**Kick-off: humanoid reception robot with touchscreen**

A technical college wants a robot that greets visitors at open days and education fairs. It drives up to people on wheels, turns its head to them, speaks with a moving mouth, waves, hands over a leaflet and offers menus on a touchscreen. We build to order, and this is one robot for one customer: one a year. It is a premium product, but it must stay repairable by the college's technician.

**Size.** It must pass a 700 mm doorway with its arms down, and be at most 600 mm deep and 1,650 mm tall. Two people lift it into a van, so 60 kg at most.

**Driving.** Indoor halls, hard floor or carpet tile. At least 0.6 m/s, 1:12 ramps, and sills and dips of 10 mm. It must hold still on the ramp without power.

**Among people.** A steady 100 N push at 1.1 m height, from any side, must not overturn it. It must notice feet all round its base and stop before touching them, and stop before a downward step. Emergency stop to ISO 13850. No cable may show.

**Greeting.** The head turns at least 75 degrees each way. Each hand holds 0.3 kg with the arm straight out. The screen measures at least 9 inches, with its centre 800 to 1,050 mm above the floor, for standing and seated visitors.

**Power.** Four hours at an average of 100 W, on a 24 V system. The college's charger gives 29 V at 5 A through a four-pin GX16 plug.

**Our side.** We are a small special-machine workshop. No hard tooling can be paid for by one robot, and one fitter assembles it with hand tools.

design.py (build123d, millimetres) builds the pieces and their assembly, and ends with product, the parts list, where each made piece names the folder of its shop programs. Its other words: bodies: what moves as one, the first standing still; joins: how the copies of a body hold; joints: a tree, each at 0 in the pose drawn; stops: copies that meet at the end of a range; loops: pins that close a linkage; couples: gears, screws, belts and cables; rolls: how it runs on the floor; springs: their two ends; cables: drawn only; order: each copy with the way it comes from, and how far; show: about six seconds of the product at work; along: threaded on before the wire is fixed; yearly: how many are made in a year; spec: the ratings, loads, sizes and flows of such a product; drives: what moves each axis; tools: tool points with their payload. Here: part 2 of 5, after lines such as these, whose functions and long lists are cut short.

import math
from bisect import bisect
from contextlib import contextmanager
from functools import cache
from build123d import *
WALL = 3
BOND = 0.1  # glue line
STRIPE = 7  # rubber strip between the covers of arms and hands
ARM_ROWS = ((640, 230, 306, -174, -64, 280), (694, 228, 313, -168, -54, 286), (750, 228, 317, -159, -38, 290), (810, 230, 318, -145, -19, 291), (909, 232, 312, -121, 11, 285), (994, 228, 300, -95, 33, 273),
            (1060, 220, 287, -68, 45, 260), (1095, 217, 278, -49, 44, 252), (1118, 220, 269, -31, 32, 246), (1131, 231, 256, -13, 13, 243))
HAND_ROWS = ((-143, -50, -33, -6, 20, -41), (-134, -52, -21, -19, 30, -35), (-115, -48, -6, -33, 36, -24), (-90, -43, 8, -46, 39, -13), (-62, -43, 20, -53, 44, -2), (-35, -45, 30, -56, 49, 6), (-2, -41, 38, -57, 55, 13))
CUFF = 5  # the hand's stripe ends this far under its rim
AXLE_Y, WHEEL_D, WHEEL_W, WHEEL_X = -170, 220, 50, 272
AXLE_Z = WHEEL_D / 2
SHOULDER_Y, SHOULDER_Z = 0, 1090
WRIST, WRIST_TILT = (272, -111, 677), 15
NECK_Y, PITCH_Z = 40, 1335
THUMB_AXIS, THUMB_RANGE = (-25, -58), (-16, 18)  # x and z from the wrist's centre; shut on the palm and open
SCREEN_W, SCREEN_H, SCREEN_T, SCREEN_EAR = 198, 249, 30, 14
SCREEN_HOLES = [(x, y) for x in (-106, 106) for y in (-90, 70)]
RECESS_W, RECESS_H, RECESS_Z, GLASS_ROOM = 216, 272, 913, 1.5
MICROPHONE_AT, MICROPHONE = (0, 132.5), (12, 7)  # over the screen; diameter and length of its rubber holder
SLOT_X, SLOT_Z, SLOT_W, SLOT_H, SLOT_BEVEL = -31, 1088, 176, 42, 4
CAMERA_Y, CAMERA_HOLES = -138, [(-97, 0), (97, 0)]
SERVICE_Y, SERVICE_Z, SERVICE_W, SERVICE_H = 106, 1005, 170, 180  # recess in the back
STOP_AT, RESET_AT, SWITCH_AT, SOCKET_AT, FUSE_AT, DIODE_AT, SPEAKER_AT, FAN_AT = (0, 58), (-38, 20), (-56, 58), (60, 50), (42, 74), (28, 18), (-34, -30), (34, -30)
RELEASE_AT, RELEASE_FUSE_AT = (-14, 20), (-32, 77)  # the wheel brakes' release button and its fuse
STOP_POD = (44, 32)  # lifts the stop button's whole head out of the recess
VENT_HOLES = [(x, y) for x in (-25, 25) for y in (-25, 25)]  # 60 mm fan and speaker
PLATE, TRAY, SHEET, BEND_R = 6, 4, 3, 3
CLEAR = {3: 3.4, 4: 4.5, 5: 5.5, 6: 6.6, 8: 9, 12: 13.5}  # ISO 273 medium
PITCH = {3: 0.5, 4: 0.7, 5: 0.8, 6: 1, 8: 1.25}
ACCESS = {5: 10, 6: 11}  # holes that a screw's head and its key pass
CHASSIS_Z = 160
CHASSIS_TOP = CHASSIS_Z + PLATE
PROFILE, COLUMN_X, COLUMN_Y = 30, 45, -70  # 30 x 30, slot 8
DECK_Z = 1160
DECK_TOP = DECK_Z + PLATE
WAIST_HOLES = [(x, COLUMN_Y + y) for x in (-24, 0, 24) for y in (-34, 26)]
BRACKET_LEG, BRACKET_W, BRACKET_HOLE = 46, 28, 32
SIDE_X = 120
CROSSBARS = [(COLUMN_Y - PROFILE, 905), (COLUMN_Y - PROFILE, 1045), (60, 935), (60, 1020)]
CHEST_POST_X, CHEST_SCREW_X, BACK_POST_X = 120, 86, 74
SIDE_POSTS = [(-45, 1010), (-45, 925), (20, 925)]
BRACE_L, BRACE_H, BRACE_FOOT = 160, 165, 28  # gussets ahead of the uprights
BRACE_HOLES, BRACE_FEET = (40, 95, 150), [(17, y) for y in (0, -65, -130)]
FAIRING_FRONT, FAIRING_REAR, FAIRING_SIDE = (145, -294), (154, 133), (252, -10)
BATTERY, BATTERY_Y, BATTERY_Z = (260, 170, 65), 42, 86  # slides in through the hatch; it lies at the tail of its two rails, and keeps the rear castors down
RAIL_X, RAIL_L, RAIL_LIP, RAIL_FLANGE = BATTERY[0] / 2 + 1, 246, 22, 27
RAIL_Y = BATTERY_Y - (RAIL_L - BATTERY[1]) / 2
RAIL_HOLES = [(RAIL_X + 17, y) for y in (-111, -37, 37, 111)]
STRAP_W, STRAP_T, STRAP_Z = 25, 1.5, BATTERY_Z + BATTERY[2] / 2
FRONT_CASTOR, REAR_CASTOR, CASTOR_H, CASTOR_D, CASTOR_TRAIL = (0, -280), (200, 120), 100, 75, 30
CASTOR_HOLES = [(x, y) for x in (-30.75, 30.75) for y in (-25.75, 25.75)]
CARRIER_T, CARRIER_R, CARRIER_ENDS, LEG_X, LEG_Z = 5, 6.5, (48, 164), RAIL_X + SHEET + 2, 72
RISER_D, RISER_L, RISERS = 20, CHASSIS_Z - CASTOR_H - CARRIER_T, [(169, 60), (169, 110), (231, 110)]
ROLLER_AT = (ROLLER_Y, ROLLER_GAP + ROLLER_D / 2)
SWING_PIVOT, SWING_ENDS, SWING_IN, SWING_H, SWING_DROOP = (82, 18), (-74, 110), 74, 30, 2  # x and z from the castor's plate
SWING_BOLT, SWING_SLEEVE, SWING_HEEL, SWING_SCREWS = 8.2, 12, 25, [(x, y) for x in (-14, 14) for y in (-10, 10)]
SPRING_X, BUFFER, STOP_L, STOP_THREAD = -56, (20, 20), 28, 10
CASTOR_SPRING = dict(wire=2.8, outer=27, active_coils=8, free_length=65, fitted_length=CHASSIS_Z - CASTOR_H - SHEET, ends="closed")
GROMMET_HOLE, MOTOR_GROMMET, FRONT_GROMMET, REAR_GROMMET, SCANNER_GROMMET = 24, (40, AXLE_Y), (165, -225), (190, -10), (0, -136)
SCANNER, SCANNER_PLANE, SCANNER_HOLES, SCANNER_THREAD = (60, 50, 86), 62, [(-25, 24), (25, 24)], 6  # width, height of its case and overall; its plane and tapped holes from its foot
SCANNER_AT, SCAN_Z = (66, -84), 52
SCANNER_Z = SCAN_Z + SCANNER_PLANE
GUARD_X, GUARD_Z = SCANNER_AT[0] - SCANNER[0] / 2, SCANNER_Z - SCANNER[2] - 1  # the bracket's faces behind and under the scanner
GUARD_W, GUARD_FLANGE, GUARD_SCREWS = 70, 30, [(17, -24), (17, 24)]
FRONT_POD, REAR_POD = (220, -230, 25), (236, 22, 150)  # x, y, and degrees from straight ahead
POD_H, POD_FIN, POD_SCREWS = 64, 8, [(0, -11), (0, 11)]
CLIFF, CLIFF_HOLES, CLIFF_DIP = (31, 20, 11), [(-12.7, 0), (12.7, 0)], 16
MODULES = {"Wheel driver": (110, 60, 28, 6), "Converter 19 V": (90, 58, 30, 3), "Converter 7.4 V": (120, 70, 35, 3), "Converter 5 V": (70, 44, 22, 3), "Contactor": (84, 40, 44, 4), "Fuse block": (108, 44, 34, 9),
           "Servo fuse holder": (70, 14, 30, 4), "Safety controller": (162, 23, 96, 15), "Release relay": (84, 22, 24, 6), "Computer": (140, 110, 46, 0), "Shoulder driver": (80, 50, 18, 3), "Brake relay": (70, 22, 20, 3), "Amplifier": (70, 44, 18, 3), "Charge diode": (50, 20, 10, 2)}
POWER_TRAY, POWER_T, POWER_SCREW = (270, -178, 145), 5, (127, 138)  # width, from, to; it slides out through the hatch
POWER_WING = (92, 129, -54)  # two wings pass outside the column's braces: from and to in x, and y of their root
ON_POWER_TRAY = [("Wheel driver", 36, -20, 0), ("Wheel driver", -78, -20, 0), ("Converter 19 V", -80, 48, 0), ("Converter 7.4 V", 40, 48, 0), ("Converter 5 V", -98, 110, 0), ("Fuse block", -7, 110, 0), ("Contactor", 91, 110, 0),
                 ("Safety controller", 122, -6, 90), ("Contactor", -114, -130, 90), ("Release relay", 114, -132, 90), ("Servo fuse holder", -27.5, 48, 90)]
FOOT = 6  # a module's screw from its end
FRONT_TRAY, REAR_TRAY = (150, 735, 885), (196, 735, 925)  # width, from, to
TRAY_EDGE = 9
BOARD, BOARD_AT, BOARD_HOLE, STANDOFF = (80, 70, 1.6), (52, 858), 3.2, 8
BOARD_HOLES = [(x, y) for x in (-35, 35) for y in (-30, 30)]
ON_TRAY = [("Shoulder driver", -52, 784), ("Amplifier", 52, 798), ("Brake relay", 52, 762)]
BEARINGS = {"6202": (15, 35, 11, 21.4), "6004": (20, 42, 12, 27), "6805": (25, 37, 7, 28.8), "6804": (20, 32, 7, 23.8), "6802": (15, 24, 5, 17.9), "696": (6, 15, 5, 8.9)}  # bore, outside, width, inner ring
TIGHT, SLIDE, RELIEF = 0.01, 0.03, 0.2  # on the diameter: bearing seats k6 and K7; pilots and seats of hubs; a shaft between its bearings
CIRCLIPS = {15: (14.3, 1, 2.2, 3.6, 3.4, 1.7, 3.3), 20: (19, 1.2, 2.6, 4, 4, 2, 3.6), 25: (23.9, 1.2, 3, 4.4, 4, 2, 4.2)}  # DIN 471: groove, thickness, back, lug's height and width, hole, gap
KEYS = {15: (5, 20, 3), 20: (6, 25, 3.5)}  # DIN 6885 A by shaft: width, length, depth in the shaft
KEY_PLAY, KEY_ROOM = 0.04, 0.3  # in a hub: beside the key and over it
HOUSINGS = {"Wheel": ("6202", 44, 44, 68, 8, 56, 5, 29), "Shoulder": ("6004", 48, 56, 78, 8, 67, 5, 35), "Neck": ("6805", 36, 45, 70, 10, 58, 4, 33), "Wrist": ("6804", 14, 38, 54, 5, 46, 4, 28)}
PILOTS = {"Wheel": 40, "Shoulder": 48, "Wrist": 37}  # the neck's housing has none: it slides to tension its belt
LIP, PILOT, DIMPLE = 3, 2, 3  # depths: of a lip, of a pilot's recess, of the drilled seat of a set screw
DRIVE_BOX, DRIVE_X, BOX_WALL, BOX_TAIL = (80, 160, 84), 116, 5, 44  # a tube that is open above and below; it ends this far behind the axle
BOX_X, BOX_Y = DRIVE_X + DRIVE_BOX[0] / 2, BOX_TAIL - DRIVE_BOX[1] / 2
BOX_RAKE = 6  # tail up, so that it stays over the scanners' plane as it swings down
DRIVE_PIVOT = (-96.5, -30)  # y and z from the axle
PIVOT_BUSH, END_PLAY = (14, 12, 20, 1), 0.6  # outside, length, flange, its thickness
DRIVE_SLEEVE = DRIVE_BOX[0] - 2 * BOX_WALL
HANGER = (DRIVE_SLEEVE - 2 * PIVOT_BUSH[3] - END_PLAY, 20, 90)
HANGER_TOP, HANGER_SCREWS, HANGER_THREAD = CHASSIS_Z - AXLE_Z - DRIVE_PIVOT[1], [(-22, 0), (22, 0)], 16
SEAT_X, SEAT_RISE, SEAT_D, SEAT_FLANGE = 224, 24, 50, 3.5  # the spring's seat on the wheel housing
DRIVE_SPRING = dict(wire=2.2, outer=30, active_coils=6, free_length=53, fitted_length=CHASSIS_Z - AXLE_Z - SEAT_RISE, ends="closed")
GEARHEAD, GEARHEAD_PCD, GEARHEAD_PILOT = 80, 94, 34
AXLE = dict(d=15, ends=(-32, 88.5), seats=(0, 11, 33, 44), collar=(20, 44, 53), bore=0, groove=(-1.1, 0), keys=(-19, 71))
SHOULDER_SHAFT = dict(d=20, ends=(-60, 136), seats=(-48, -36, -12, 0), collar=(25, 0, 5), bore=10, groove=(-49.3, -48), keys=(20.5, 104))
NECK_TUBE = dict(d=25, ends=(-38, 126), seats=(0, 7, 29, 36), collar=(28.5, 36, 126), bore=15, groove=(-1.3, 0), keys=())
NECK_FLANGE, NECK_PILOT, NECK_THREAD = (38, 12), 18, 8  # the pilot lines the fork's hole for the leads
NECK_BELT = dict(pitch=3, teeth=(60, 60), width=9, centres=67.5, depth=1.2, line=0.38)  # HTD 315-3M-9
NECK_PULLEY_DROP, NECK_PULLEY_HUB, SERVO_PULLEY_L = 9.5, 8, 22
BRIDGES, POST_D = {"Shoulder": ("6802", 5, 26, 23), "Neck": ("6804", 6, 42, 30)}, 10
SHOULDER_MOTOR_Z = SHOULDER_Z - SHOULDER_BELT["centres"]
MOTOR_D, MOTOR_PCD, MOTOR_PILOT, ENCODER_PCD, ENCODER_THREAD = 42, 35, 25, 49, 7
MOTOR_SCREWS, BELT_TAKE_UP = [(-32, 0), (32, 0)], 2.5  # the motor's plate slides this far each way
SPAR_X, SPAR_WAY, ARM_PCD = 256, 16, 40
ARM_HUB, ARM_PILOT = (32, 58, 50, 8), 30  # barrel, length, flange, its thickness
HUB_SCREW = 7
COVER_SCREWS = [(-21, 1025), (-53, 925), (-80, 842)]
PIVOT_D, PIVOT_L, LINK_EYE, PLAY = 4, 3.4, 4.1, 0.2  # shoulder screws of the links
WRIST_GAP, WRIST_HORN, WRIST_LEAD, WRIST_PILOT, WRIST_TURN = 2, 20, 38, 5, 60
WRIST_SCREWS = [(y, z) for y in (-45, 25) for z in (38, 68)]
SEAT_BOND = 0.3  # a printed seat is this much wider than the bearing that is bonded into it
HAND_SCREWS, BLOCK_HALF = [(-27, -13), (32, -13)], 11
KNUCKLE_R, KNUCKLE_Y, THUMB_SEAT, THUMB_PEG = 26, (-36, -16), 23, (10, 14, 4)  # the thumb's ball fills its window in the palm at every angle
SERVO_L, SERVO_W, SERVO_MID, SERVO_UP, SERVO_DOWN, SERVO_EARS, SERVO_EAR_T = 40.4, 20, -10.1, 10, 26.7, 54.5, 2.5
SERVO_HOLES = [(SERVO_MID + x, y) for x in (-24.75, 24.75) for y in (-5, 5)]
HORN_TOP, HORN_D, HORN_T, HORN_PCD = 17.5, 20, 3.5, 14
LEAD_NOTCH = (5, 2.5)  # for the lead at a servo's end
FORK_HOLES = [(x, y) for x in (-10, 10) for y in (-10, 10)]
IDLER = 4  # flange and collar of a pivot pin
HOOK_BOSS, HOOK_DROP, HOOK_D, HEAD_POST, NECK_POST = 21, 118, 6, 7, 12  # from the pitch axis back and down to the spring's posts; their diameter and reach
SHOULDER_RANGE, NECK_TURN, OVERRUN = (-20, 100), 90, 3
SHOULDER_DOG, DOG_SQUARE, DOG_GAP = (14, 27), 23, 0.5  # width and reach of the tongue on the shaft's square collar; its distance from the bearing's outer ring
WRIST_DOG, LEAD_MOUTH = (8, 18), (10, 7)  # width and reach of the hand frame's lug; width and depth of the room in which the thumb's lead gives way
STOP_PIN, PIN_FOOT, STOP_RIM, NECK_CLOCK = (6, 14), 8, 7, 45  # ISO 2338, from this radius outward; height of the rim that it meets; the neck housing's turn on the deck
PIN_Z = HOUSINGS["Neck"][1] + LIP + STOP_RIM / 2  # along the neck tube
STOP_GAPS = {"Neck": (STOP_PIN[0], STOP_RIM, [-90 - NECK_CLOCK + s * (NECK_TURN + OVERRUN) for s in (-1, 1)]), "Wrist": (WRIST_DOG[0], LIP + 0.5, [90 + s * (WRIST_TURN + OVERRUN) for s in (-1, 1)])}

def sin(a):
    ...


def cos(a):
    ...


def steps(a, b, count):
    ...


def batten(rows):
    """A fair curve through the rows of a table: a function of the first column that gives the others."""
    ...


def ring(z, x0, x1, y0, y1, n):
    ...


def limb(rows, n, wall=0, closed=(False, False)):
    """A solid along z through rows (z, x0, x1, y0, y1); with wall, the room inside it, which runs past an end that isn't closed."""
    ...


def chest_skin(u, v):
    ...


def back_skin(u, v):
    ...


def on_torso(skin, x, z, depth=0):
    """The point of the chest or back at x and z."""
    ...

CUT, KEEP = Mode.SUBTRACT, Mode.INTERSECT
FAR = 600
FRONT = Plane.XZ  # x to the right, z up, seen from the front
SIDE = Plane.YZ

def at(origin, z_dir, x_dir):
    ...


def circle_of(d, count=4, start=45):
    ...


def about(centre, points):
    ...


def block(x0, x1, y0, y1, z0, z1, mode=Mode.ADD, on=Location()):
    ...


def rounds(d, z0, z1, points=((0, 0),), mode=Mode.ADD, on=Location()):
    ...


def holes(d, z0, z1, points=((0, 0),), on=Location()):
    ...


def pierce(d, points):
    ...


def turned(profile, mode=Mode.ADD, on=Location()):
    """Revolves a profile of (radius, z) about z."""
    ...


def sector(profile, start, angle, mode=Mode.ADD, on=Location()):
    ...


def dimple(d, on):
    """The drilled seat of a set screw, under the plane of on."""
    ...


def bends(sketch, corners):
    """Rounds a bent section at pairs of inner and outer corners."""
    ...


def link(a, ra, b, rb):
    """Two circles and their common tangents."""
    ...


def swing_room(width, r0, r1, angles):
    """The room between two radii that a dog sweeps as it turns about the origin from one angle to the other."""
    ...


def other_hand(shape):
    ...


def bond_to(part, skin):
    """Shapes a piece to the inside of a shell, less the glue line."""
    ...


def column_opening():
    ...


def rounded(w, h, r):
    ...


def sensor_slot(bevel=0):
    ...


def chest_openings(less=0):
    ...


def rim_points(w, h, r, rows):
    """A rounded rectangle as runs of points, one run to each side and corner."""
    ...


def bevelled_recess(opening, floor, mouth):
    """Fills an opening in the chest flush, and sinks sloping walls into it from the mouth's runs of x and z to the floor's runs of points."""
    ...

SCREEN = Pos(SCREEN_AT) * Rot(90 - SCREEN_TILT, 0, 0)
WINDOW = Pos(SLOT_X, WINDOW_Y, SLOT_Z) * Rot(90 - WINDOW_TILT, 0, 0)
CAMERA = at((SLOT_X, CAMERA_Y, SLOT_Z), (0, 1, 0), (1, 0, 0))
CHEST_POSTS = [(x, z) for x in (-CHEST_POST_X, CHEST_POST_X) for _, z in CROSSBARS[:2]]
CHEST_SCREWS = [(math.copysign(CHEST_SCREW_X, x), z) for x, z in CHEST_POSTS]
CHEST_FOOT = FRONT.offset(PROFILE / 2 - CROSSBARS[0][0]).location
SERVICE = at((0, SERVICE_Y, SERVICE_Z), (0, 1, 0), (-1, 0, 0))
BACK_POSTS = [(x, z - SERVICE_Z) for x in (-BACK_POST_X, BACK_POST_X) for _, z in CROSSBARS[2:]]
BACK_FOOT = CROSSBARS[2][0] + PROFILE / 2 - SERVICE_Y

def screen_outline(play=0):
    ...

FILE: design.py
def make_screen_bezel():
    with BuildPart() as bezel:
        extrude(FRONT.offset(150) * Pos(0, RECESS_Z - 3.5) * rounded(RECESS_W + 44, RECESS_H + 21, 10), 110)
        block(-FAR, FAR, -FAR, FAR, -FAR, -SCREEN_EAR, CUT, SCREEN)
        bond_to(bezel, chest_skin)
        bevelled_recess(chest_openings(2 * BOND)[0], [[(SCREEN * Pos(p)).position for p in run] for run in rim_points(SCREEN_W + 4, SCREEN_H + 4, 3, 8)],
                        [about((0, RECESS_Z), run) for run in rim_points(RECESS_W - 2.4, RECESS_H - 2.4, 5.8, 8)])
        extrude(SCREEN * screen_outline(0.5), SCREEN_T, both=True, mode=CUT)
        holes(MICROPHONE[0], -SCREEN_EAR, -WALL, [MICROPHONE_AT], SCREEN)
        holes(2, -WALL, SCREEN_T, [MICROPHONE_AT], SCREEN)  # sound port toward the visitor
        for x, z in CHEST_POSTS:
            post = CHEST_FOOT * Solid.make_cylinder(8, 100, Plane((x, z, 0)))
            add(post.split(Plane(SCREEN).offset(1 - SCREEN_EAR), Keep.BOTTOM))
            extrude(CHEST_FOOT * link((x, z), 9, (math.copysign(CHEST_SCREW_X, x), z), 9), 15, (0, -1, 0))
        holes(6, 0, 12, CHEST_SCREWS, CHEST_FOOT)
        holes(5, -SCREEN_EAR, 10 - SCREEN_EAR, SCREEN_HOLES, SCREEN)
    return bezel.part


def make_camera_holder():
    with BuildPart() as holder:
        with BuildSketch(Plane(CAMERA)):
            SlotOverall(SLOT_W + 32, SLOT_H + 20)
        extrude(amount=-80)
        bond_to(holder, chest_skin)
        floor, mouth = ([about((SLOT_X, SLOT_Z), run) for run in rim_points(SLOT_W + 2 * b, SLOT_H + 2 * b, SLOT_H / 2 + b, 6)] for b in (-0.5, SLOT_BEVEL - 1))
        bevelled_recess(chest_openings(2 * BOND)[1], [[on_torso(chest_skin, *p) + Vector(0, SLOT_BEVEL, 0) for p in run] for run in floor], mouth)
        extrude(sensor_slot(), FAR, (0, -1, 0), mode=CUT)
        room = Solid.extrude(sensor_slot(3.5), (0, -FAR, 0))
        add(room.split(Plane(WINDOW), Keep.BOTTOM), mode=CUT)  # leaves the window's ledge
        holes(4, -8, 0, CAMERA_HOLES, CAMERA)
    return holder.part


def make_sensor_window():
    with BuildPart() as window:
        with BuildSketch():
            SlotOverall(SLOT_W + 5, SLOT_H + 10)
        extrude(amount=SHEET)
    return window.part


def make_service_panel():
    with BuildPart() as panel:
        extrude(SERVICE * Pos(0, 0, -WALL) * rounded(SERVICE_W + 20, SERVICE_H + 20, 20), 60)
        bond_to(panel, back_skin)
        extrude(SERVICE * rounded(SERVICE_W, SERVICE_H, 10), 60, mode=CUT)
        rounds(17, BACK_FOOT, -WALL, BACK_POSTS, on=SERVICE)
        holes(11.5, BACK_FOOT + WALL, 0, BACK_POSTS, SERVICE)
        holes(CLEAR[6], BACK_FOOT, 0, BACK_POSTS, SERVICE)
        rounds(STOP_POD[0], 0, STOP_POD[1], [STOP_AT], on=SERVICE)
        holes(STOP_POD[0] - 2 * WALL, -WALL, STOP_POD[1] - WALL, [STOP_AT], SERVICE)
        holes(22.4, -WALL, STOP_POD[1], [STOP_AT, SWITCH_AT], SERVICE)  # IEC 60947-5-1, 22 mm
        holes(16.3, -WALL, 0, [SOCKET_AT], SERVICE)
        holes(12.3, -WALL, 0, [FUSE_AT, RESET_AT, RELEASE_AT, RELEASE_FUSE_AT], SERVICE)
        holes(5, -WALL, 0, about(SPEAKER_AT, [(0, 0), *circle_of(20, 6), *circle_of(40, 12)]), SERVICE)
        with BuildSketch(Plane(SERVICE * Pos(*FAN_AT))):
            for y in range(-21, 22, 7):
                with Locations((0, y)):
                    SlotOverall(2 * math.sqrt(28 ** 2 - y * y), 4)
        extrude(amount=-WALL, mode=CUT)
        holes(CLEAR[4], -WALL, 0, about(SPEAKER_AT, VENT_HOLES) + about(FAN_AT, VENT_HOLES) + feet("Charge diode", *DIODE_AT), SERVICE)
    return panel.part


# ---------------------------------------------------------------- frame
COLUMNS = [(-COLUMN_X, COLUMN_Y), (COLUMN_X, COLUMN_Y)]
OUTRIGGER = COLUMN_X + PROFILE / 2 + BRACKET_HOLE


def both(points):
    return [(s * x, y) for x, y in points for s in (1, -1)]


GROMMETS = both([MOTOR_GROMMET, FRONT_GROMMET, REAR_GROMMET]) + [SCANNER_GROMMET]
PODS = [Pos(s * x, y, CHASSIS_Z) * Rot(0, 0, s * turn) for x, y, turn in (FRONT_POD, REAR_POD) for s in (1, -1)]


def feet(name, x=0, y=0, turn=0):
    return about((x, y), circle_of(MODULES[name][0] - 2 * FOOT, 2, turn))


def make_chassis_plate():
    half = [(140, -312), (242, -259), (242, -44), (266, -36), (266, 74), (250, 125), (200, 127), (140, 148)]
    with BuildPart() as plate:
        with BuildSketch() as flat:
            Polygon(*half, *((-x, y) for x, y in half[::-1]), align=None)
            fillet(flat.vertices(), 10)
            with Locations((0, 62)):
                RectangleRounded(200, 100, 24, mode=CUT)
            pierce(GROMMET_HOLE, GROMMETS)
            pierce(CLEAR[8], COLUMNS + both(RISERS + about((BOX_X, AXLE_Y + DRIVE_PIVOT[0]), HANGER_SCREWS)))
            pierce(CLEAR[6], both([FAIRING_FRONT, FAIRING_REAR, FAIRING_SIDE, (SEAT_X, AXLE_Y)]) + about(FRONT_CASTOR, [(SPRING_X, 0)]))
            pierce(CLEAR[5], about((SWING_PIVOT[0], FRONT_CASTOR[1]), SWING_SCREWS))
            pierce(CLEAR[4], [tuple((pod * Pos(p)).position)[:2] for pod in PODS for p in POD_SCREWS])
            pierce(6, both(about((COLUMN_X + PROFILE / 2, COLUMN_Y), BRACE_FEET) + about((0, SCANNER_AT[1]), GUARD_SCREWS)))
            pierce(5, both([*about((0, RAIL_Y), RAIL_HOLES), POWER_SCREW]))
        extrude(amount=PLATE)
    return plate.part


def make_power_tray():
    (width, y0, y1), (inner, outer, start) = POWER_TRAY, POWER_WING
    with BuildPart() as tray:
        with BuildSketch() as flat:
            with Locations((0, (start + y1) / 2)):
                Rectangle(width, y1 - start)
            with Locations(*both([((inner + outer) / 2, (y0 + start) / 2)])):
                Rectangle(outer - inner, start - y0)
            fillet(flat.vertices(), 2.5)
            for name, x, y, turn in ON_POWER_TRAY:
                pierce(4, feet(name, x, y, turn))
                if not turn:  # the tray's sides and wings stay whole
                    with Locations((x, y)):
                        RectangleRounded(MODULES[name][0] - 5 * FOOT, MODULES[name][1] - 2 * FOOT, 5, rotation=turn, mode=CUT)
            pierce(CLEAR[5], both([POWER_SCREW]))
        extrude(amount=POWER_T)
    return tray.part


def rail_openings():
    """The strap's slots and a window in a rail's web, by y and z."""
    return [Pos(y, z) * rounded(4, STRAP_W + 3, 1.5) for y, z in both([(BATTERY[1] - RAIL_L / 2 + 2, STRAP_Z)])] + [Pos(0, STRAP_Z) * rounded(64, 32, 12)]


def make_battery_rail():
    low, out, top = BATTERY_Z - SHEET, RAIL_X + SHEET, CHASSIS_Z - SHEET
    with BuildPart() as rail:
        with BuildSketch(FRONT) as zed:
            Polygon((RAIL_X - RAIL_LIP, low), (out, low), (out, top), (RAIL_X + RAIL_FLANGE, top), (RAIL_X + RAIL_FLANGE, CHASSIS_Z), (RAIL_X, CHASSIS_Z), (RAIL_X, BATTERY_Z), (RAIL_X - RAIL_LIP, BATTERY_Z), align=None)
            bends(zed, [((out, top), (RAIL_X, CHASSIS_Z)), ((RAIL_X, BATTERY_Z), (out, low))])
        extrude(amount=RAIL_L / 2, both=True)
        for opening in rail_openings():
            extrude(SIDE * opening, FAR, (1, 0, 0), mode=CUT)
        holes(CLEAR[5], top, CHASSIS_Z, RAIL_HOLES)
    return rail.part


def brace_web(foot=0):
    """A brace from the side, by y from the upright's middle and z."""
    half = PROFILE / 2
    window = Face(Wire.make_polygon([(-20, 30), (-20, BRACE_H - 40), (half + 38 - BRACE_L, 30)]))
    return Face(Wire.make_polygon([(half, foot), (half, BRACE_H), (-half, BRACE_H), (half - BRACE_L, 24), (half - BRACE_L, foot)]), [window.fillet_2d(8, window.vertices()).outer_wire()])


@cache
def make_left_mast_brace():
    with BuildPart() as brace:
        with BuildSketch(FRONT) as angle:
            Polygon((0, 0), (BRACE_FOOT, 0), (BRACE_FOOT, SHEET), (SHEET, SHEET), (SHEET, BRACE_H), (0, BRACE_H), align=None)
            bends(angle, [((SHEET, SHEET), (0, 0))])
        extrude(amount=BRACE_L, both=True)
        extrude(SIDE * brace_web(), BRACE_FOOT, (1, 0, 0), mode=KEEP)
        holes(CLEAR[6], 0, SHEET, BRACE_FEET)
        holes(CLEAR[6], 0, SHEET, [(0, z) for z in BRACE_HOLES], SIDE.location)
    return brace.part


def make_right_mast_brace():
    return other_hand(make_left_mast_brace())


CLIFF_SEAT = SIDE.offset(-CLIFF[2] / 2).location * Pos(0, -POD_H) * Rot(0, 0, CLIFF_DIP - 90)  # on a pod; the beam runs along -y


def make_sensor_pod():
    half = CLIFF[2] / 2 + POD_FIN
    with BuildPart() as pod:
        extrude(rounded(2 * half, 34, 6), -12)
        extrude(SIDE.offset(-half) * link((0, -12), 10, (0, -POD_H), 18), POD_FIN, (1, 0, 0))
        holes(5, -10, 0, POD_SCREWS)
        holes(4, -POD_FIN, 0, CLIFF_HOLES, CLIFF_SEAT)
    return pod.part


GUARD_HOLES = [(y, SCANNER_Z - z) for y, z in SCANNER_HOLES]


def make_scanner_bracket():
    """Its lower leg lies under the scanner and stands out all round it, as a guard."""
    web, low, top, start = GUARD_X - SHEET, GUARD_Z - SHEET, CHASSIS_Z - SHEET, GUARD_X - GUARD_FLANGE
    with BuildPart() as bracket:
        with BuildSketch(FRONT) as zed:
            Polygon((start, top), (web, top), (web, low), (SCANNER_AT[0], low), (SCANNER_AT[0], GUARD_Z), (GUARD_X, GUARD_Z), (GUARD_X, CHASSIS_Z), (start, CHASSIS_Z), align=None)
            bends(zed, [((web, top), (GUARD_X, CHASSIS_Z)), ((GUARD_X, GUARD_Z), (web, low))])
        extrude(amount=GUARD_W / 2, both=True)
        sector([(0, low), (GUARD_W / 2, low), (GUARD_W / 2, GUARD_Z), (0, GUARD_Z)], -90, 180, on=Pos(SCANNER_AT[0], 0))
        holes(CLEAR[6], top, CHASSIS_Z, GUARD_SCREWS)
        holes(CLEAR[4], web, GUARD_X, GUARD_HOLES, SIDE.location)
    return bracket.part


BOX_PIVOT = Vector(DRIVE_PIVOT).rotate(Axis.Z, -BOX_RAKE)
BOX_PIVOTS = [(BOX_PIVOT.X, s * BOX_PIVOT.Y) for s in (1, -1)]  # the right box is the left one turned over


def make_drive_box():
    width, length, height = DRIVE_BOX
    with BuildPart() as box:
        with BuildSketch():
            with Locations((0, BOX_Y)):
                Rectangle(width, length)
                Rectangle(width - 2 * BOX_WALL, length - 2 * BOX_WALL, mode=CUT)
        extrude(amount=height / 2, both=True)
        holes(SWING_BOLT, -FAR, FAR, BOX_PIVOTS, SIDE.location)
        holes(GEARHEAD_PILOT, -FAR, 0, on=SIDE.location)
        holes(PILOTS["Wheel"], DRIVE_BOX[0] / 2 - PILOT, FAR, on=SIDE.location)
        holes(CLEAR[6], -FAR, 0, circle_of(GEARHEAD_PCD), SIDE.location)
        holes(HOUSINGS["Wheel"][7], 0, FAR, on=SIDE.location)
        holes(CLEAR[5], 0, FAR, circle_of(HOUSINGS["Wheel"][5]), SIDE.location)
        holes(ACCESS[5], -FAR, 0, circle_of(HOUSINGS["Wheel"][5]), SIDE.location)
        holes(ACCESS[6], 0, FAR, circle_of(GEARHEAD_PCD), SIDE.location)
    return box.part


def make_drive_hanger():
    (width, thick, height), r = HANGER, PIVOT_BUSH[0] / 2
    half = [(0, width / 2), (r + LEAD, width / 2), (r, width / 2 - LEAD)]
    with BuildPart() as hanger:
        block(-width / 2, width / 2, -thick / 2, thick / 2, HANGER_TOP - height, HANGER_TOP)
        turned(half + [(x, -z) for x, z in half[::-1]], CUT, SIDE.location)  # H7 for the bushes
        for d, depth in ((8, HANGER_THREAD), (6.8, HANGER_THREAD + 2 * PITCH[8])):
            holes(d, HANGER_TOP - depth, HANGER_TOP, HANGER_SCREWS)
    return hanger.part


def make_drive_sleeve():
    return bush(SWING_BOLT, SWING_SLEEVE, 0, DRIVE_SLEEVE)

@cache
def make_left_spring_seat():
    """A collar on the wheel housing, bonded with epoxy; the tips of the housing's screws clock it."""
    _, _, barrel, flange, thick, circle, thread, _ = HOUSINGS["Wheel"]
    length, middle = housing_end("Wheel") - flange_ends("Wheel")[1], SEAT_X - DRIVE_X - DRIVE_BOX[0] - thick
    pad, boss = DRIVE_SPRING["outer"] / 2 + 1, DRIVE_SPRING["outer"] - 2 * DRIVE_SPRING["wire"] - 1.6
    with BuildPart() as seat:
        rounds(SEAT_D, 0, length, on=SIDE.location)
        block(0, length, -pad, pad, 0, SEAT_RISE)
        block(0, length, -pad, pad, SEAT_RISE, FAR, CUT)
        rounds(flange, 0, SEAT_FLANGE, on=SIDE.location)
        rounds(boss, SEAT_RISE, CHASSIS_Z - AXLE_Z - BUFFER[1], [(middle, 0)])  # holds the spring, and meets the buffer
        bore = (barrel + SEAT_BOND) / 2
        turned([(0, 0), (bore + LEAD, 0), (bore, LEAD), (bore, length), (0, length)], CUT, SIDE.location)
        holes(CLEAR[thread], 0, SEAT_FLANGE, circle_of(circle, 4, 45 + BOX_RAKE), SIDE.location)
    return seat.part


def make_right_spring_seat():
    return other_hand(make_left_spring_seat())


def make_castor_riser():
    return bush(CLEAR[8], RISER_D, 0, RISER_L)


def make_castor_arm():
    half = SWING_IN / 2
    with BuildPart() as arm:
        with BuildSketch(SIDE.offset(SWING_ENDS[0])) as channel:
            Polygon((-half - SHEET, 0), (half + SHEET, 0), (half + SHEET, SWING_H), (half, SWING_H), (half, SHEET), (-half, SHEET), (-half, SWING_H), (-half - SHEET, SWING_H), align=None)
            bends(channel, [((s * half, SHEET), (s * (half + SHEET), 0)) for s in (1, -1)])
        extrude(amount=SWING_ENDS[1] - SWING_ENDS[0])
        holes(CLEAR[8], 0, SHEET, CASTOR_HOLES)
        holes(CLEAR[6], 0, SHEET, [(SPRING_X, 0)])
        holes(SWING_BOLT, -FAR, FAR, [SWING_PIVOT], FRONT.location)
    return arm.part


def make_castor_sleeve():
    return bush(SWING_BOLT, SWING_SLEEVE, 0, SWING_IN)


def make_castor_stop():
    return round_part([(2.5, 0), (BUFFER[0] / 2, 0), (BUFFER[0] / 2, STOP_L), (3, STOP_L), (3, STOP_L - STOP_THREAD), (2.5, STOP_L - STOP_THREAD)])


def make_castor_block():
    top = CHASSIS_Z - CASTOR_H - SWING_PIVOT[1]
    heel = (SWING_PIVOT[1] - SHEET - SWING_HEEL * sin(SWING_DROOP)) / cos(SWING_DROOP)  # the arm's tail stops on it
    with BuildPart() as pivot:
        with BuildSketch(FRONT):
            Polygon((0, -heel), (SWING_HEEL, -heel), (SWING_HEEL, top), (-22, top), (-22, top - 12), (-12, 0), (-12, -8), align=None)
            with Locations((3, 20)):
                SlotOverall(24, 16, mode=CUT)
        extrude(amount=SWING_IN / 2 - BEND_R - 0.5, both=True)
        rounds(20, 0.3 - SWING_IN / 2, SWING_IN / 2 - 0.3, on=FRONT.location)
        holes(SWING_SLEEVE + 2 * PLAY, -FAR, FAR, on=FRONT.location)
        holes(6, top - 10, top, SWING_SCREWS)
    return pivot.part


def coil(spring):
    return bush(spring["outer"] - 2 * spring["wire"], spring["outer"], 0, spring["fitted_length"])


def make_castor_spring():
    return coil(CASTOR_SPRING)


def make_drive_spring():
    return coil(DRIVE_SPRING)


CARRIER_BEND = (LEG_X + CARRIER_T + CARRIER_R, CASTOR_H - CARRIER_R)  # x and z of the bend's centre


def carrier_top():
    """A castor bracket from above, as far as its bend."""
    x, (front, rear) = CARRIER_BEND[0], CARRIER_ENDS
    face = Face(Wire.make_polygon([(x, front), (178, front), (245, 102), (245, 122), (218, 140), (160, rear), (x, rear)]))
    return face.fillet_2d(10, face.vertices().sort_by(Axis.X)[2:])


def carrier_leg():
    """Its leg by y and z, from the bend down; the castor's wheel swivels past under it."""
    top, (front, rear), (y, z) = CARRIER_BEND[1], CARRIER_ENDS, ROLLER_AT
    face = Face(Wire.make_polygon([(front, top), (front, LEG_Z), (148, LEG_Z), (y - 10, z - 13), (y + 15, z - 13), (y, LEG_Z), (rear, top)]))
    return face.fillet_2d(10, face.vertices().sort_by(Axis.Y)[:-2])


@cache
def make_left_castor_bracket():
    (x, z), (front, rear), outer = CARRIER_BEND, CARRIER_ENDS, CARRIER_R + CARRIER_T
    with BuildPart() as bracket:
        extrude(Pos(0, 0, CASTOR_H) * carrier_top(), CARRIER_T, (0, 0, 1))
        sector([(CARRIER_R, -rear), (outer, -rear), (outer, -front), (CARRIER_R, -front)], 90, 90, on=Pos(x, 0, z) * FRONT.location)
        extrude(SIDE.offset(LEG_X) * carrier_leg(), CARRIER_T, (1, 0, 0))
        for d, points in ((CLEAR[8], RISERS), (CLEAR[12], [REAR_CASTOR]), (ACCESS[5], [FAIRING_REAR])):
            holes(d, CASTOR_H, CASTOR_H + CARRIER_T, points)
        holes(SWING_BOLT, LEG_X, LEG_X + CARRIER_T, [ROLLER_AT], SIDE.location)
    return bracket.part


def make_right_castor_bracket():
    return other_hand(make_left_castor_bracket())


SLOT_HALF = [(4.1, 0), (4.1, 2.2), (8.25, 2.2), (8.25, 4.5), (4, 9)]  # across, depth


def profile_corners():
    side = [(-x, d - PROFILE / 2) for x, d in SLOT_HALF] + [(x, d - PROFILE / 2) for x, d in SLOT_HALF[::-1]]
    side = [(1 - PROFILE / 2, -PROFILE / 2), *side, (PROFILE / 2 - 1, -PROFILE / 2)]
    return [(round(x * cos(a) - y * sin(a), 3), round(x * sin(a) + y * cos(a), 3)) for a in (0, 90, 180, 270) for x, y in side]


CORE_D, CORE_THREAD = 6.8, 20


def profile_bar(length):
    extrude(Face(Wire.make_polygon(profile_corners())), length, (0, 0, 1))
    holes(CORE_D, 0, length)
    holes(8, 0, CORE_THREAD)
    holes(8, length - CORE_THREAD, length)


def make_upright():
    with BuildPart() as upright:
        profile_bar(DECK_Z - CHASSIS_TOP)
    return upright.part


def make_rear_crossbar():
    with BuildPart() as bar:
        profile_bar(2 * SIDE_X)
    return bar.part


def make_front_crossbar():
    with BuildPart() as bar:
        profile_bar(2 * SIDE_X)
        holes(CLEAR[6], -PROFILE, PROFILE, [(0, SIDE_X + s * COLUMN_X) for s in (1, -1)], FRONT.location)
        holes(CLEAR[5], -PROFILE, PROFILE, [(0, SIDE_X + s * CHEST_SCREW_X) for s in (1, -1)], FRONT.location)
    return bar.part


def make_column_bracket():
    with BuildPart() as bracket:
        with BuildSketch(FRONT) as angle:
            Polygon((0, 0), (BRACKET_LEG, 0), (BRACKET_LEG, SHEET), (SHEET, SHEET), (SHEET, BRACKET_LEG), (0, BRACKET_LEG), align=None)
            bends(angle, [((SHEET, SHEET), (0, 0))])
        extrude(amount=BRACKET_W / 2, both=True)
        holes(CLEAR[6], 0, SHEET, [(BRACKET_HOLE, 0)])
        holes(CLEAR[6], 0, SHEET, [(0, BRACKET_HOLE)], SIDE.location)
    return bracket.part


def make_waist_plate():
    with BuildPart() as plate:
        with BuildSketch():
            with Locations((0, COLUMN_Y - 8)):
                RectangleRounded(216, 100, 24)
            add(column_opening(), mode=CUT)
            pierce(5, WAIST_HOLES)
            pierce(6, both([(OUTRIGGER, COLUMN_Y)]))
        extrude(amount=PLATE)
    return plate.part


def make_side_plate():
    with BuildPart() as plate:
        with BuildSketch() as flat:
            Polygon((-115, 887), (-60, 887), (78, 917), (78, 1045), (36, 1132), (-36, 1132), (-115, 1064), align=None)
            fillet(flat.vertices(), 10)
            with Locations((-84, 975)):
                SlotOverall(96, 36, rotation=90, mode=CUT)
            pierce(HOUSINGS["Shoulder"][7], [(SHOULDER_Y, SHOULDER_Z)])
            ends = 90 - SHOULDER_RANGE[1] - OVERRUN, 90 - SHOULDER_RANGE[0] + OVERRUN
            add(Pos(SHOULDER_Y, SHOULDER_Z) * swing_room(SHOULDER_DOG[0], DOG_SQUARE / 2, SHOULDER_DOG[1] + 1, ends), mode=CUT)  # its ends stop the shaft's tongue
            pierce(CLEAR[5], about((SHOULDER_Y, SHOULDER_Z), circle_of(HOUSINGS["Shoulder"][5])) + SIDE_POSTS)
            with Locations((SHOULDER_Y, SHOULDER_MOTOR_Z)):
                SlotOverall(62, MOTOR_D + 1 + 2 * BELT_TAKE_UP, mode=CUT)  # the motor comes out through it
            pierce(5, [(SHOULDER_Y, SHOULDER_MOTOR_Z + z) for z, _ in MOTOR_SCREWS])
            pierce(CLEAR[8], CROSSBARS)
        extrude(amount=PLATE)
        for z in (0, PLATE - PILOT):  # a recess in each face, so that the plate serves on either side
            holes(PILOTS["Shoulder"], z, z + PILOT, [(SHOULDER_Y, SHOULDER_Z)])
    return plate.part


def posts(kind):
    return [(0, s * BRIDGES[kind][2]) for s in (1, -1)]


def make_motor_plate():
    with BuildPart() as plate:
        with BuildSketch():
            RectangleRounded(84, 64, 24)
            pierce(MOTOR_PILOT + 0.1, [(0, 0)])
            pierce(CLEAR[4], circle_of(MOTOR_PCD))
            pierce(CLEAR[4], posts("Shoulder"))
            with Locations(*MOTOR_SCREWS):
                SlotOverall(CLEAR[5] + 2 * BELT_TAKE_UP, CLEAR[5], mode=CUT)
        extrude(amount=SHEET)
    return plate.part


def bridge(kind):
    """It finds its place by its bearing on the pulley's hub."""
    size, thickness, _, _ = BRIDGES[kind]
    with BuildPart() as plate:
        with BuildSketch():
            for post in posts(kind):
                add(link((0, 0), BEARINGS[size][1] / 2 + 6, post, 6))
            pierce(BEARINGS[size][1] - TIGHT, [(0, 0)])
            pierce(4, posts(kind))
        extrude(amount=thickness)
    return plate.part


def make_shoulder_bridge():
    return bridge("Shoulder")


def make_neck_bridge():
    return bridge("Neck")


def make_shoulder_post():
    return bush(CLEAR[4], POST_D, 0, BRIDGES["Shoulder"][3])


def make_neck_post():
    return bush(CLEAR[4], POST_D, 0, BRIDGES["Neck"][3])


YAW_SERVO_Y = NECK_Y - NECK_BELT["centres"]


def servo_window(place):
    """The window and tapped holes for a servo in a plate."""
    add(place * Pos(SERVO_MID, 0) * Face.make_rect(SERVO_L + 0.6, SERVO_W + 0.6), mode=CUT)
    pierce(LEAD_NOTCH[0], [(place * Pos(SERVO_MID + SERVO_L / 2 + 0.3, 0)).position])
    pierce(3, [(place * Pos(x, y)).position for x, y in SERVO_HOLES])


def make_neck_deck():
    with BuildPart() as deck:
        with BuildSketch() as flat:
            Polygon((-62, -87), (62, -87), (62, -45), (37, NECK_Y), (-37, NECK_Y), (-62, -45), align=None)
            fillet(flat.vertices().sort_by(Axis.Y)[:4], 8)
            with Locations((0, NECK_Y)):
                Circle(37)
            pierce(HOUSINGS["Neck"][7] + 2, [(0, NECK_Y)])
            pierce(HOUSINGS["Neck"][6], about((0, NECK_Y), circle_of(HOUSINGS["Neck"][5], 4, 0)))
            pierce(CLEAR[8], COLUMNS)
            pierce(CLEAR[4], [(y, YAW_SERVO_Y) for _, y in posts("Neck")])
            servo_window(Pos(0, YAW_SERVO_Y) * Rot(0, 0, 90))
        extrude(amount=PLATE)
    return deck.part


def tray_holes(tray):
    return both([(COLUMN_X, tray[1] + TRAY_EDGE), (COLUMN_X, tray[2] - TRAY_EDGE)])


def tray_outline(tray):
    add(Pos(0, (tray[1] + tray[2]) / 2) * rounded(tray[0], tray[2] - tray[1], 8))
    pierce(CLEAR[6], tray_holes(tray))


COMPUTER_Z = (FRONT_TRAY[1] + FRONT_TRAY[2]) / 2


def make_computer_tray():
    with BuildPart() as tray:
        with BuildSketch():
            tray_outline(FRONT_TRAY)
            pierce(4, feet("Computer", 0, COMPUTER_Z))
            pierce(50, [(0, COMPUTER_Z)])
        extrude(amount=TRAY)
    return tray.part


def make_board_tray():
    with BuildPart() as tray:
        with BuildSketch():
            tray_outline(REAR_TRAY)
            pierce(3, both(about(BOARD_AT, BOARD_HOLES)))
            pierce(4, [p for module in ON_TRAY for p in feet(*module)])
            pierce(16, both([(CHEST_SCREW_X, CROSSBARS[0][1])]))  # the chest's screws and their key pass
            with Locations((0, 830)):
                SlotOverall(130, 18, rotation=90, mode=CUT)  # cables
        extrude(amount=TRAY)
    return tray.part


def make_controller_board():
    with BuildPart() as board:
        with BuildSketch():
            Rectangle(*BOARD[:2])
            pierce(BOARD_HOLE, BOARD_HOLES)
        extrude(amount=BOARD[2])
    return board.part


# ---------------------------------------------------------------- housings and shafts
LEAD = 0.5  # lead-in chamfer


def flange_ends(kind):
    start = PILOT * (kind in PILOTS)
    return start, start + HOUSINGS[kind][4]


def pilot_profile(d, tip, foot):
    lead = math.copysign(0.3, foot - tip)
    return [((d - SLIDE) / 2 - 0.3, tip), ((d - SLIDE) / 2, tip + lead), ((d - SLIDE) / 2, foot)]


def housing_profile(kind):
    bearing, depth, outside, flange, _, _, _, hole = HOUSINGS[kind]
    seat, end, (z0, z1) = (BEARINGS[bearing][1] - TIGHT) / 2, depth + LIP + STOP_RIM * (kind == "Neck"), flange_ends(kind)
    mouth, pilot, edge = (PLAY, pilot_profile(PILOTS[kind], PLAY, z0), LEAD) if kind in PILOTS else (0, [], 2)  # the bellows' cuff slides over the neck's edge
    return ([*pilot, (flange / 2 - LEAD, z0), (flange / 2, z0 + LEAD), (flange / 2, z1 - edge), (flange / 2 - edge, z1), (outside / 2, z1), (outside / 2, end - LEAD), (outside / 2 - LEAD, end)],
            [(seat + LEAD, mouth), (seat, mouth + LEAD), (seat, depth), (hole / 2, depth), (hole / 2, end)])


def lathe_piece(profile):
    outside, inside = profile
    turned(outside + (inside[::-1] or [(0, outside[-1][1]), (0, outside[0][1])]))


def flange_hole(kind):
    """Tapped, but the neck's are wide for M4: its housing slides to tension the belt."""
    return HOUSINGS[kind][6] if kind in PILOTS else CLEAR[5]


def housing_end(kind):
    return housing_profile(kind)[0][-1][1]


def housing(kind):
    with BuildPart() as body:
        lathe_piece(housing_profile(kind))
        holes(flange_hole(kind), *flange_ends(kind), circle_of(HOUSINGS[kind][5]))
        if kind in STOP_GAPS:
            width, depth, angles = STOP_GAPS[kind]
            extrude(Pos(0, 0, housing_end(kind)) * swing_room(width, HOUSINGS[kind][7] / 2 - 1, HOUSINGS[kind][2], angles), depth, (0, 0, -1), mode=CUT)
        if kind == "Shoulder":
            for d, depth in ((3, ENCODER_THREAD), (2.5, ENCODER_THREAD + 1)):
                holes(d, HOUSINGS[kind][1] + LIP - depth, FAR, circle_of(ENCODER_PCD, 2, 0))
    return body.part


def make_wheel_housing():
    return housing("Wheel")


def make_shoulder_housing():
    return housing("Shoulder")


def make_neck_housing():
    return housing("Neck")


def make_wrist_housing():
    return housing("Wrist")


def spacer_profile(kind):
    _, outside, width, _ = BEARINGS[HOUSINGS[kind][0]]
    r, bore, length = outside / 2 - 0.1, HOUSINGS[kind][7] / 2, HOUSINGS[kind][1] - 2 * width - 0.1
    return [(r - 0.3, 0), (r, 0.3), (r, length - 0.3), (r - 0.3, length)], [(bore, 0), (bore, length)]


def spacer(kind):
    with BuildPart() as sleeve:
        lathe_piece(spacer_profile(kind))
    return sleeve.part


def make_wheel_spacer():
    return spacer("Wheel")


def make_shoulder_spacer():
    return spacer("Shoulder")


def make_neck_spacer():
    return spacer("Neck")


def shaft_profile(shaft, flange=None):
    (z0, z1), (collar, c0, c1), bore = shaft["ends"], shaft["collar"], shaft["bore"] / 2
    r, seat, (g0, g1) = (shaft["d"] - SLIDE) / 2, (shaft["d"] + TIGHT) / 2, shaft["groove"]
    far = [(collar / 2, c1), (r, c1), (r, z1 - LEAD), (r - LEAD, z1)]
    if flange:
        far = [(collar / 2, z1 - flange[1]), (flange[0] / 2, z1 - flange[1]), (flange[0] / 2, z1 - LEAD), (flange[0] / 2 - LEAD, z1), *pilot_profile(NECK_PILOT, z1 + SHEET + LEAD, z1)[::-1]]
    top = far[-1][1]
    return [(r - LEAD, z0), (r, z0 + LEAD), (r, g0), (seat, g1), (seat, c0), (collar / 2, c0), *far], [(bore + LEAD, z0), (bore, z0 + LEAD), (bore, top - LEAD), (bore + LEAD, top)] if bore else []


def relief_profile(shaft):
    r, (_, z0, z1, _) = shaft["d"] / 2, shaft["seats"]
    return [(r + TIGHT, z0), (r - RELIEF / 2, z0 + 1), (r - RELIEF / 2, z1 - 1), (r + TIGHT, z1)]


def shaft_features(shaft):
    r, (g0, g1), groove = shaft["d"] / 2, shaft["groove"], CIRCLIPS[shaft["d"]][0] / 2
    turned([(groove, g0), (r + 1, g0), (r + 1, g1), (groove, g1)], CUT)
    turned(relief_profile(shaft), CUT)
    for z in shaft["keys"]:
        width, length, depth = KEYS[shaft["d"]]
        half, end = (length - width) / 2, width / 2 - TIGHT  # P9
        extrude(SIDE.offset(r - depth) * link((0, z - half), end, (0, z + half), end), r, (1, 0, 0), mode=CUT)


AXLE_THREAD = 14
HUB_DIMPLE = SPAR_X - ARM_HUB[1] + HUB_SCREW - SIDE_X - PILOT  # along the shoulder shaft
PULLEY_DIMPLE, HOOK_HOLE = -PLATE - NECK_PULLEY_DROP - NECK_PULLEY_HUB / 2, PITCH_Z - HOOK_DROP - DECK_TOP  # along the neck tube


def make_axle():
    with BuildPart() as axle:
        lathe_piece(shaft_profile(AXLE))
        shaft_features(AXLE)
        holes(6, AXLE["ends"][1] - AXLE_THREAD, FAR)
        holes(5, AXLE["ends"][1] - AXLE_THREAD - 4, FAR)
    return axle.part


def shoulder_shaft_profile():
    """Its collar is turned as a disc, from which the tongue is milled."""
    (outside, inside), (collar, c0, c1), reach = shaft_profile(SHOULDER_SHAFT), SHOULDER_SHAFT["collar"], SHOULDER_DOG[1]
    k = outside.index((collar / 2, c1))
    return [*outside[:k], (collar / 2, c0 + DOG_GAP), (reach, c0 + DOG_GAP), (reach, c1), *outside[k + 1:]], inside


def make_shoulder_shaft():
    (_, c0, c1), (width, reach) = SHOULDER_SHAFT["collar"], SHOULDER_DOG
    with BuildPart() as shaft:
        lathe_piece(shoulder_shaft_profile())
        with BuildSketch(Plane.XY.offset(c0)):
            Circle(reach + 1)
            Rectangle(DOG_SQUARE, DOG_SQUARE, mode=CUT)
            Rectangle(FAR, width, align=(Align.MIN, Align.CENTER), mode=CUT)
        extrude(amount=c1 - c0, mode=CUT)
        shaft_features(SHOULDER_SHAFT)
        for s in (1, -1):
            dimple(5, at((0, s * SHOULDER_SHAFT["d"] / 2, HUB_DIMPLE), (0, s, 0), (1, 0, 0)))
    return shaft.part


def make_neck_tube():
    with BuildPart() as tube:
        lathe_piece(shaft_profile(NECK_TUBE, NECK_FLANGE))
        shaft_features(NECK_TUBE)
        for d, depth in ((4, NECK_THREAD), (3.3, NECK_THREAD + 1.4)):
            holes(d, NECK_TUBE["ends"][1] - depth, FAR, FORK_HOLES)
        holes(4, -FAR, 0, [(0, HOOK_HOLE)], FRONT.location)
        holes(STOP_PIN[0] - TIGHT, 0, FAR, [(0, PIN_Z)], FRONT.location)
        for s in (1, -1):
            dimple(4, at((s * NECK_TUBE["d"] / 2, 0, PULLEY_DIMPLE), (s, 0, 0), (0, 1, 0)))
    return tube.part


def keyed_bore(d, z0, z1):
    width, _, depth = KEYS[d]
    holes(d, z0, z1)
    block(0, d / 2 - depth + width + KEY_ROOM, -(width + KEY_PLAY) / 2, (width + KEY_PLAY) / 2, z0, z1, CUT)


def arm_hub_profile():
    barrel, length, flange, thick = ARM_HUB
    bore, end = SHOULDER_SHAFT["d"] / 2, length + PILOT - PLAY
    return ([(barrel / 2 - LEAD, 0), (barrel / 2, LEAD), (barrel / 2, length - thick), (flange / 2, length - thick), (flange / 2, length - LEAD), (flange / 2 - LEAD, length), *pilot_profile(ARM_PILOT, end, length)[::-1]],
            [(bore + LEAD, 0), (bore, LEAD), (bore, end)])


def make_arm_hub():
    _, length, _, thick = ARM_HUB
    with BuildPart() as hub:
        lathe_piece(arm_hub_profile())
        keyed_bore(SHOULDER_SHAFT["d"], 0, length + PILOT)
        holes(5, length - thick, length, circle_of(ARM_PCD))
        holes(5, -FAR, 0, [(0, HUB_SCREW)], FRONT.location)
        holes(5, 0, FAR, [(0, HUB_SCREW)], FRONT.location)
    return hub.part


PIN_HOLES = circle_of(HORN_PCD, 2)  # off the axis, so that the screws can't spin the pin


def pivot_pin_profile():
    bore, _, width, _ = BEARINGS["696"]
    r, end = (bore + TIGHT / 2) / 2, IDLER + width
    return [(HORN_D / 2, 0), (HORN_D / 2, HORN_T), (4.25, HORN_T), (4.25, IDLER), (r, IDLER), (r, end - 0.3), (r - 0.3, end)], []


def make_pivot_pin():
    with BuildPart() as pin:
        lathe_piece(pivot_pin_profile())
        holes(3, 0, HORN_T, PIN_HOLES)
    return pin.part


# ---------------------------------------------------------------- arms
WRIST_PLACE = Pos(WRIST) * Rot(-WRIST_TILT, 0, 0)
COVER = 2.5
ARM_NEST = Rot(-45, -15, 90)  # the covers lie along the diagonal of the printer's chamber
WRIST_MOUTH = LIP + HOUSINGS["Wrist"][1]


def in_arm(y, z):
    """y and z of a point that is given from the wrist."""
    p = (WRIST_PLACE * Pos(0, y, z)).position
    return p.Y, p.Z


def band(rows, x0, x1):
    """All that lies from x0 to x1 beside the line between two covers."""
    line = batten(tuple((r[0], r[5]) for r in rows))
    heights = steps(rows[0][0] - 2, rows[-1][0] + 2, 16)
    a, b = ([Vector(line(z)[0] + x, -FAR / 2, z) for z in heights] for x in (x0, x1))
    return Solid.extrude(Face(Wire([Edge.make_spline(a), Edge.make_line(a[-1], b[-1]), Edge.make_spline(b), Edge.make_line(b[0], a[0])])), (0, FAR, 0))


@cache
def arm_shell():
    with BuildPart() as shell:
        add(limb(ARM_ROWS, 3))
        add(limb(ARM_ROWS, 3, COVER, (False, True)), mode=CUT)
        block(-100, 100, -100, 100, -100, 0, CUT, WRIST_PLACE)
    return shell.part


def arm_end(s):
    """The outer (s = 1) or inner half of the wall that closes the arm over the hand."""
    with BuildPart() as wall:
        with BuildSketch(Plane(WRIST_PLACE)):
            with Locations((s * (50 + PLAY), 0)):
                Rectangle(100, 200)
            Circle(HOUSINGS["Wrist"][2] / 2 + 0.5, mode=CUT)
        extrude(amount=COVER)
        sector([(WRIST_LEAD + r, z) for r, z in ((-2.3, 0), (2.3, 0), (2.3, COVER), (-2.3, COVER))], 86 - WRIST_TURN, 2 * WRIST_TURN + 8, CUT, WRIST_PLACE)  # the thumb's lead
        add(limb(ARM_ROWS, 3, COVER / 2), mode=KEEP)
        if s > 0:  # reaches in past the stripe and the other cover
            add(band(ARM_ROWS, -100, STRIPE / 2 + PLAY) - limb(ARM_ROWS, 3, COVER + 2 * PLAY), mode=CUT)
    return wall.part


def bosses(rows, d, x0, x1, points):
    """Bosses along x that end in the middle of a cover's wall."""
    for y, z in points:
        add(Solid.make_cylinder(d / 2, x1 - x0, Plane((x0, y, z), z_dir=(1, 0, 0))) & limb(rows, 3, COVER / 2))


def nested(shape):
    with BuildPart() as cover:
        add(shape.transform_shape(Matrix(ARM_NEST.wrapped.Transformation())))
    return cover.part


@cache
def outer_arm_cover():
    with BuildPart() as cover:
        add(arm_shell())
        add(band(ARM_ROWS, STRIPE / 2, 100), mode=KEEP)
        add(arm_end(1))
        bosses(ARM_ROWS, 12, SPAR_X + PLATE, FAR, COVER_SCREWS)
        holes(5, SPAR_X, SPAR_X + PLATE + 10, COVER_SCREWS, SIDE.location)
    return cover.part


@cache
def inner_arm_cover():
    with BuildPart() as cover:
        add(arm_shell())
        add(band(ARM_ROWS, -100, -STRIPE / 2), mode=KEEP)
        add(arm_end(-1))
        bosses(ARM_ROWS, 14, SIDE_X, SPAR_X, COVER_SCREWS)
        holes(8.5, 0, SPAR_X - WALL, COVER_SCREWS, SIDE.location)
        holes(CLEAR[4], 0, SPAR_X, COVER_SCREWS, SIDE.location)
        holes(ARM_HUB[0] + 2, 0, SPAR_X, [(SHOULDER_Y, SHOULDER_Z)], SIDE.location)
    return cover.part


def make_left_outer_arm_cover():
    return nested(outer_arm_cover())


def make_right_outer_arm_cover():
    return other_hand(make_left_outer_arm_cover())


def make_left_inner_arm_cover():
    return nested(inner_arm_cover())


def make_right_inner_arm_cover():
    return other_hand(make_left_inner_arm_cover())


@cache
def make_left_arm_trim():
    with BuildPart() as trim:
        add(arm_shell())
        add(band(ARM_ROWS, BOND - STRIPE / 2, STRIPE / 2 - BOND), mode=KEEP)
    return trim.part


def make_right_arm_trim():
    return other_hand(make_left_arm_trim())


def make_arm_spar():
    top, knee, fork = (SHOULDER_Y, SHOULDER_Z), in_arm(-16, 96), Pos(*in_arm(SERVO_MID, 56)) * Rot(0, 0, -WRIST_TILT)
    with BuildPart() as spar:
        with BuildSketch():
            add(link(top, ARM_HUB[2] / 2, knee, 23))
            add(fork * Pos(0, 3) * rounded(85, 60, 10))
            add(fork * Pos(0, -20) * rounded(SERVO_EARS + 1.5, 62, 4), mode=CUT)  # straddles the wrist's servo
            pierce(SPAR_WAY, [top])  # servo leads; the shaft's end stops round it
            pierce(CLEAR[5], about(top, circle_of(ARM_PCD)))
            pierce(CLEAR[4], COVER_SCREWS)
            pierce(4, [in_arm(*p) for p in WRIST_SCREWS])
            for a, b in zip(COVER_SCREWS, COVER_SCREWS[1:]):
                way = (Vector(b) - Vector(a)).normalized() * 25
                add(link(tuple(Vector(a) + way)[:2], 11, tuple(Vector(b) - way)[:2], 11), mode=CUT)
        extrude(amount=PLATE)
        for z in (0, PLATE - PILOT):  # a recess in each face, so that the spar serves in either arm
            holes(ARM_PILOT, z, z + PILOT, [top])
    return spar.part


def wrist_spigot_profile():
    """The hand hangs by the shoulder on both bearings, and they on the housing's lip."""
    bore, _, _, shoulder = BEARINGS["6804"]
    r, foot = (bore + TIGHT) / 2, LIP + PLAY
    return [*pilot_profile(WRIST_PILOT, foot - PILOT, foot), (r - LEAD, foot), (r, foot + LEAD), (r, WRIST_MOUTH), (shoulder / 2, WRIST_MOUTH), (shoulder / 2, WRIST_HORN)], []


def make_wrist_spigot():
    with BuildPart() as spigot:
        lathe_piece(wrist_spigot_profile())
        holes(CLEAR[3], -FAR, FAR, circle_of(HORN_PCD))
    return spigot.part


WRIST_SERVO = at((0, 0, WRIST_HORN + HORN_TOP), (0, 0, -1), (0, 1, 0))
WRIST_FLANGE = (WRIST_MOUTH - PILOT, WRIST_MOUTH + 5)


def make_wrist_block():
    half, ears = WRIST[0] - SPAR_X - PLATE, WRIST_HORN + HORN_TOP - SERVO_EAR_T
    _, _, _, flange, _, circle, thread, hole = HOUSINGS["Wrist"]
    with BuildPart() as body:
        rounds(flange + 2, *WRIST_FLANGE)
        extrude(Pos(0, SERVO_MID, WRIST_FLANGE[0]) * rounded(2 * half, 83, 2), 60)
        for length, floor in ((SERVO_L + 0.6, ears - 9), (SERVO_EARS + 1.5, ears)):
            block(-half, half, SERVO_MID - length / 2, SERVO_MID + length / 2, floor, FAR, CUT)
        holes(hole, 0, ears - 9)
        holes(PILOTS["Wrist"] + PLAY, 0, WRIST_MOUTH)
        holes(CLEAR[thread], *WRIST_FLANGE, circle_of(circle))
        holes(2.3, SERVO_EAR_T, SERVO_EAR_T + 8, SERVO_HOLES, WRIST_SERVO)
        holes(CLEAR[4], -FAR, FAR, WRIST_SCREWS, SIDE.location)
    return body.part


def thumb_servo(s=1):
    return at((s * THUMB_AXIS[0], KNUCKLE_Y[1] + HORN_TOP, THUMB_AXIS[1]), (0, -1, 0), (0, 0, -1))


@cache
def make_left_hand_frame():
    x, z = THUMB_AXIS
    wall = KNUCKLE_Y[1] + HORN_TOP
    with BuildPart() as frame:
        extrude(ring(-WRIST_GAP, -37.7, 34, -53.8, 51.2, 3), COVER, (0, 0, -1))
        rounds(BEARINGS["6804"][3], -WRIST_GAP, LIP)
        block(-WRIST_DOG[0] / 2, WRIST_DOG[0] / 2, -WRIST_DOG[1], 0, -WRIST_GAP, LIP - 2 * PLAY)  # stops on the housing's lip
        rounds(34, -9, -WRIST_GAP)
        block(-BLOCK_HALF, BLOCK_HALF, -33, 43, -19, -WRIST_GAP)
        block(x - 13, x + 17, wall, wall + 8, z - 19, -WRIST_GAP)
        servo_pocket(thumb_servo())
        holes(WRIST_PILOT + PLAY, LIP - PILOT, LIP)
        holes(CLEAR[3], -FAR, FAR, circle_of(HORN_PCD))
        holes(6.4, -FAR, -WRIST_GAP - 0.2, circle_of(HORN_PCD))
        holes(CLEAR[3], -FAR, FAR, HAND_SCREWS, SIDE.location)
        block(-2.2, 2.2, WRIST_LEAD - 2, FAR, -FAR, 0, CUT)  # the servo's lead is laid in
        block(-LEAD_MOUTH[0] / 2, LEAD_MOUTH[0] / 2, WRIST_LEAD - 2, FAR, -WRIST_GAP - LEAD_MOUTH[1], 0, CUT)
    return frame.part


def make_right_hand_frame():
    return other_hand(make_left_hand_frame())

def make_thumb_knuckle():
    width, (w, h, deep) = KNUCKLE_Y[1] - KNUCKLE_Y[0], THUMB_PEG
    with BuildPart() as knuckle:
        turned([(0, 0), (KNUCKLE_R - 1, 0), (KNUCKLE_R, 1), (KNUCKLE_R, width - 1), (KNUCKLE_R - 1, width), (0, width)])
        block(-12, THUMB_SEAT, -FAR, FAR, 0, width, KEEP)
        block(THUMB_SEAT - deep - PLAY, FAR, -h / 2 - BOND, h / 2 + BOND, (width - w) / 2 - BOND, (width + w) / 2 + BOND, CUT)
        holes(4, THUMB_SEAT - deep - 8, FAR, [(0, width / 2)], SIDE.location)
        holes(CLEAR[3], 0, width, circle_of(HORN_PCD))
        holes(6.4, 13, width, circle_of(HORN_PCD))
    return knuckle.part


@cache
def hand_shell():
    with BuildPart() as shell:
        add(limb(HAND_ROWS, 3))
        add(limb(HAND_ROWS, 3, COVER, (True, False)), mode=CUT)
    return shell.part


@cache
def make_left_hand_back():
    with BuildPart() as back:
        add(hand_shell())
        add(band(HAND_ROWS, BOND - STRIPE / 2, 100), mode=KEEP)
        add(band(HAND_ROWS, -100, STRIPE / 2).split(Plane.XY.offset(-WRIST_GAP - CUFF), Keep.BOTTOM), mode=CUT)
        bosses(HAND_ROWS, 10, BLOCK_HALF, 100, HAND_SCREWS)
        holes(4, 0, BLOCK_HALF + 8, HAND_SCREWS, SIDE.location)
    return back.part
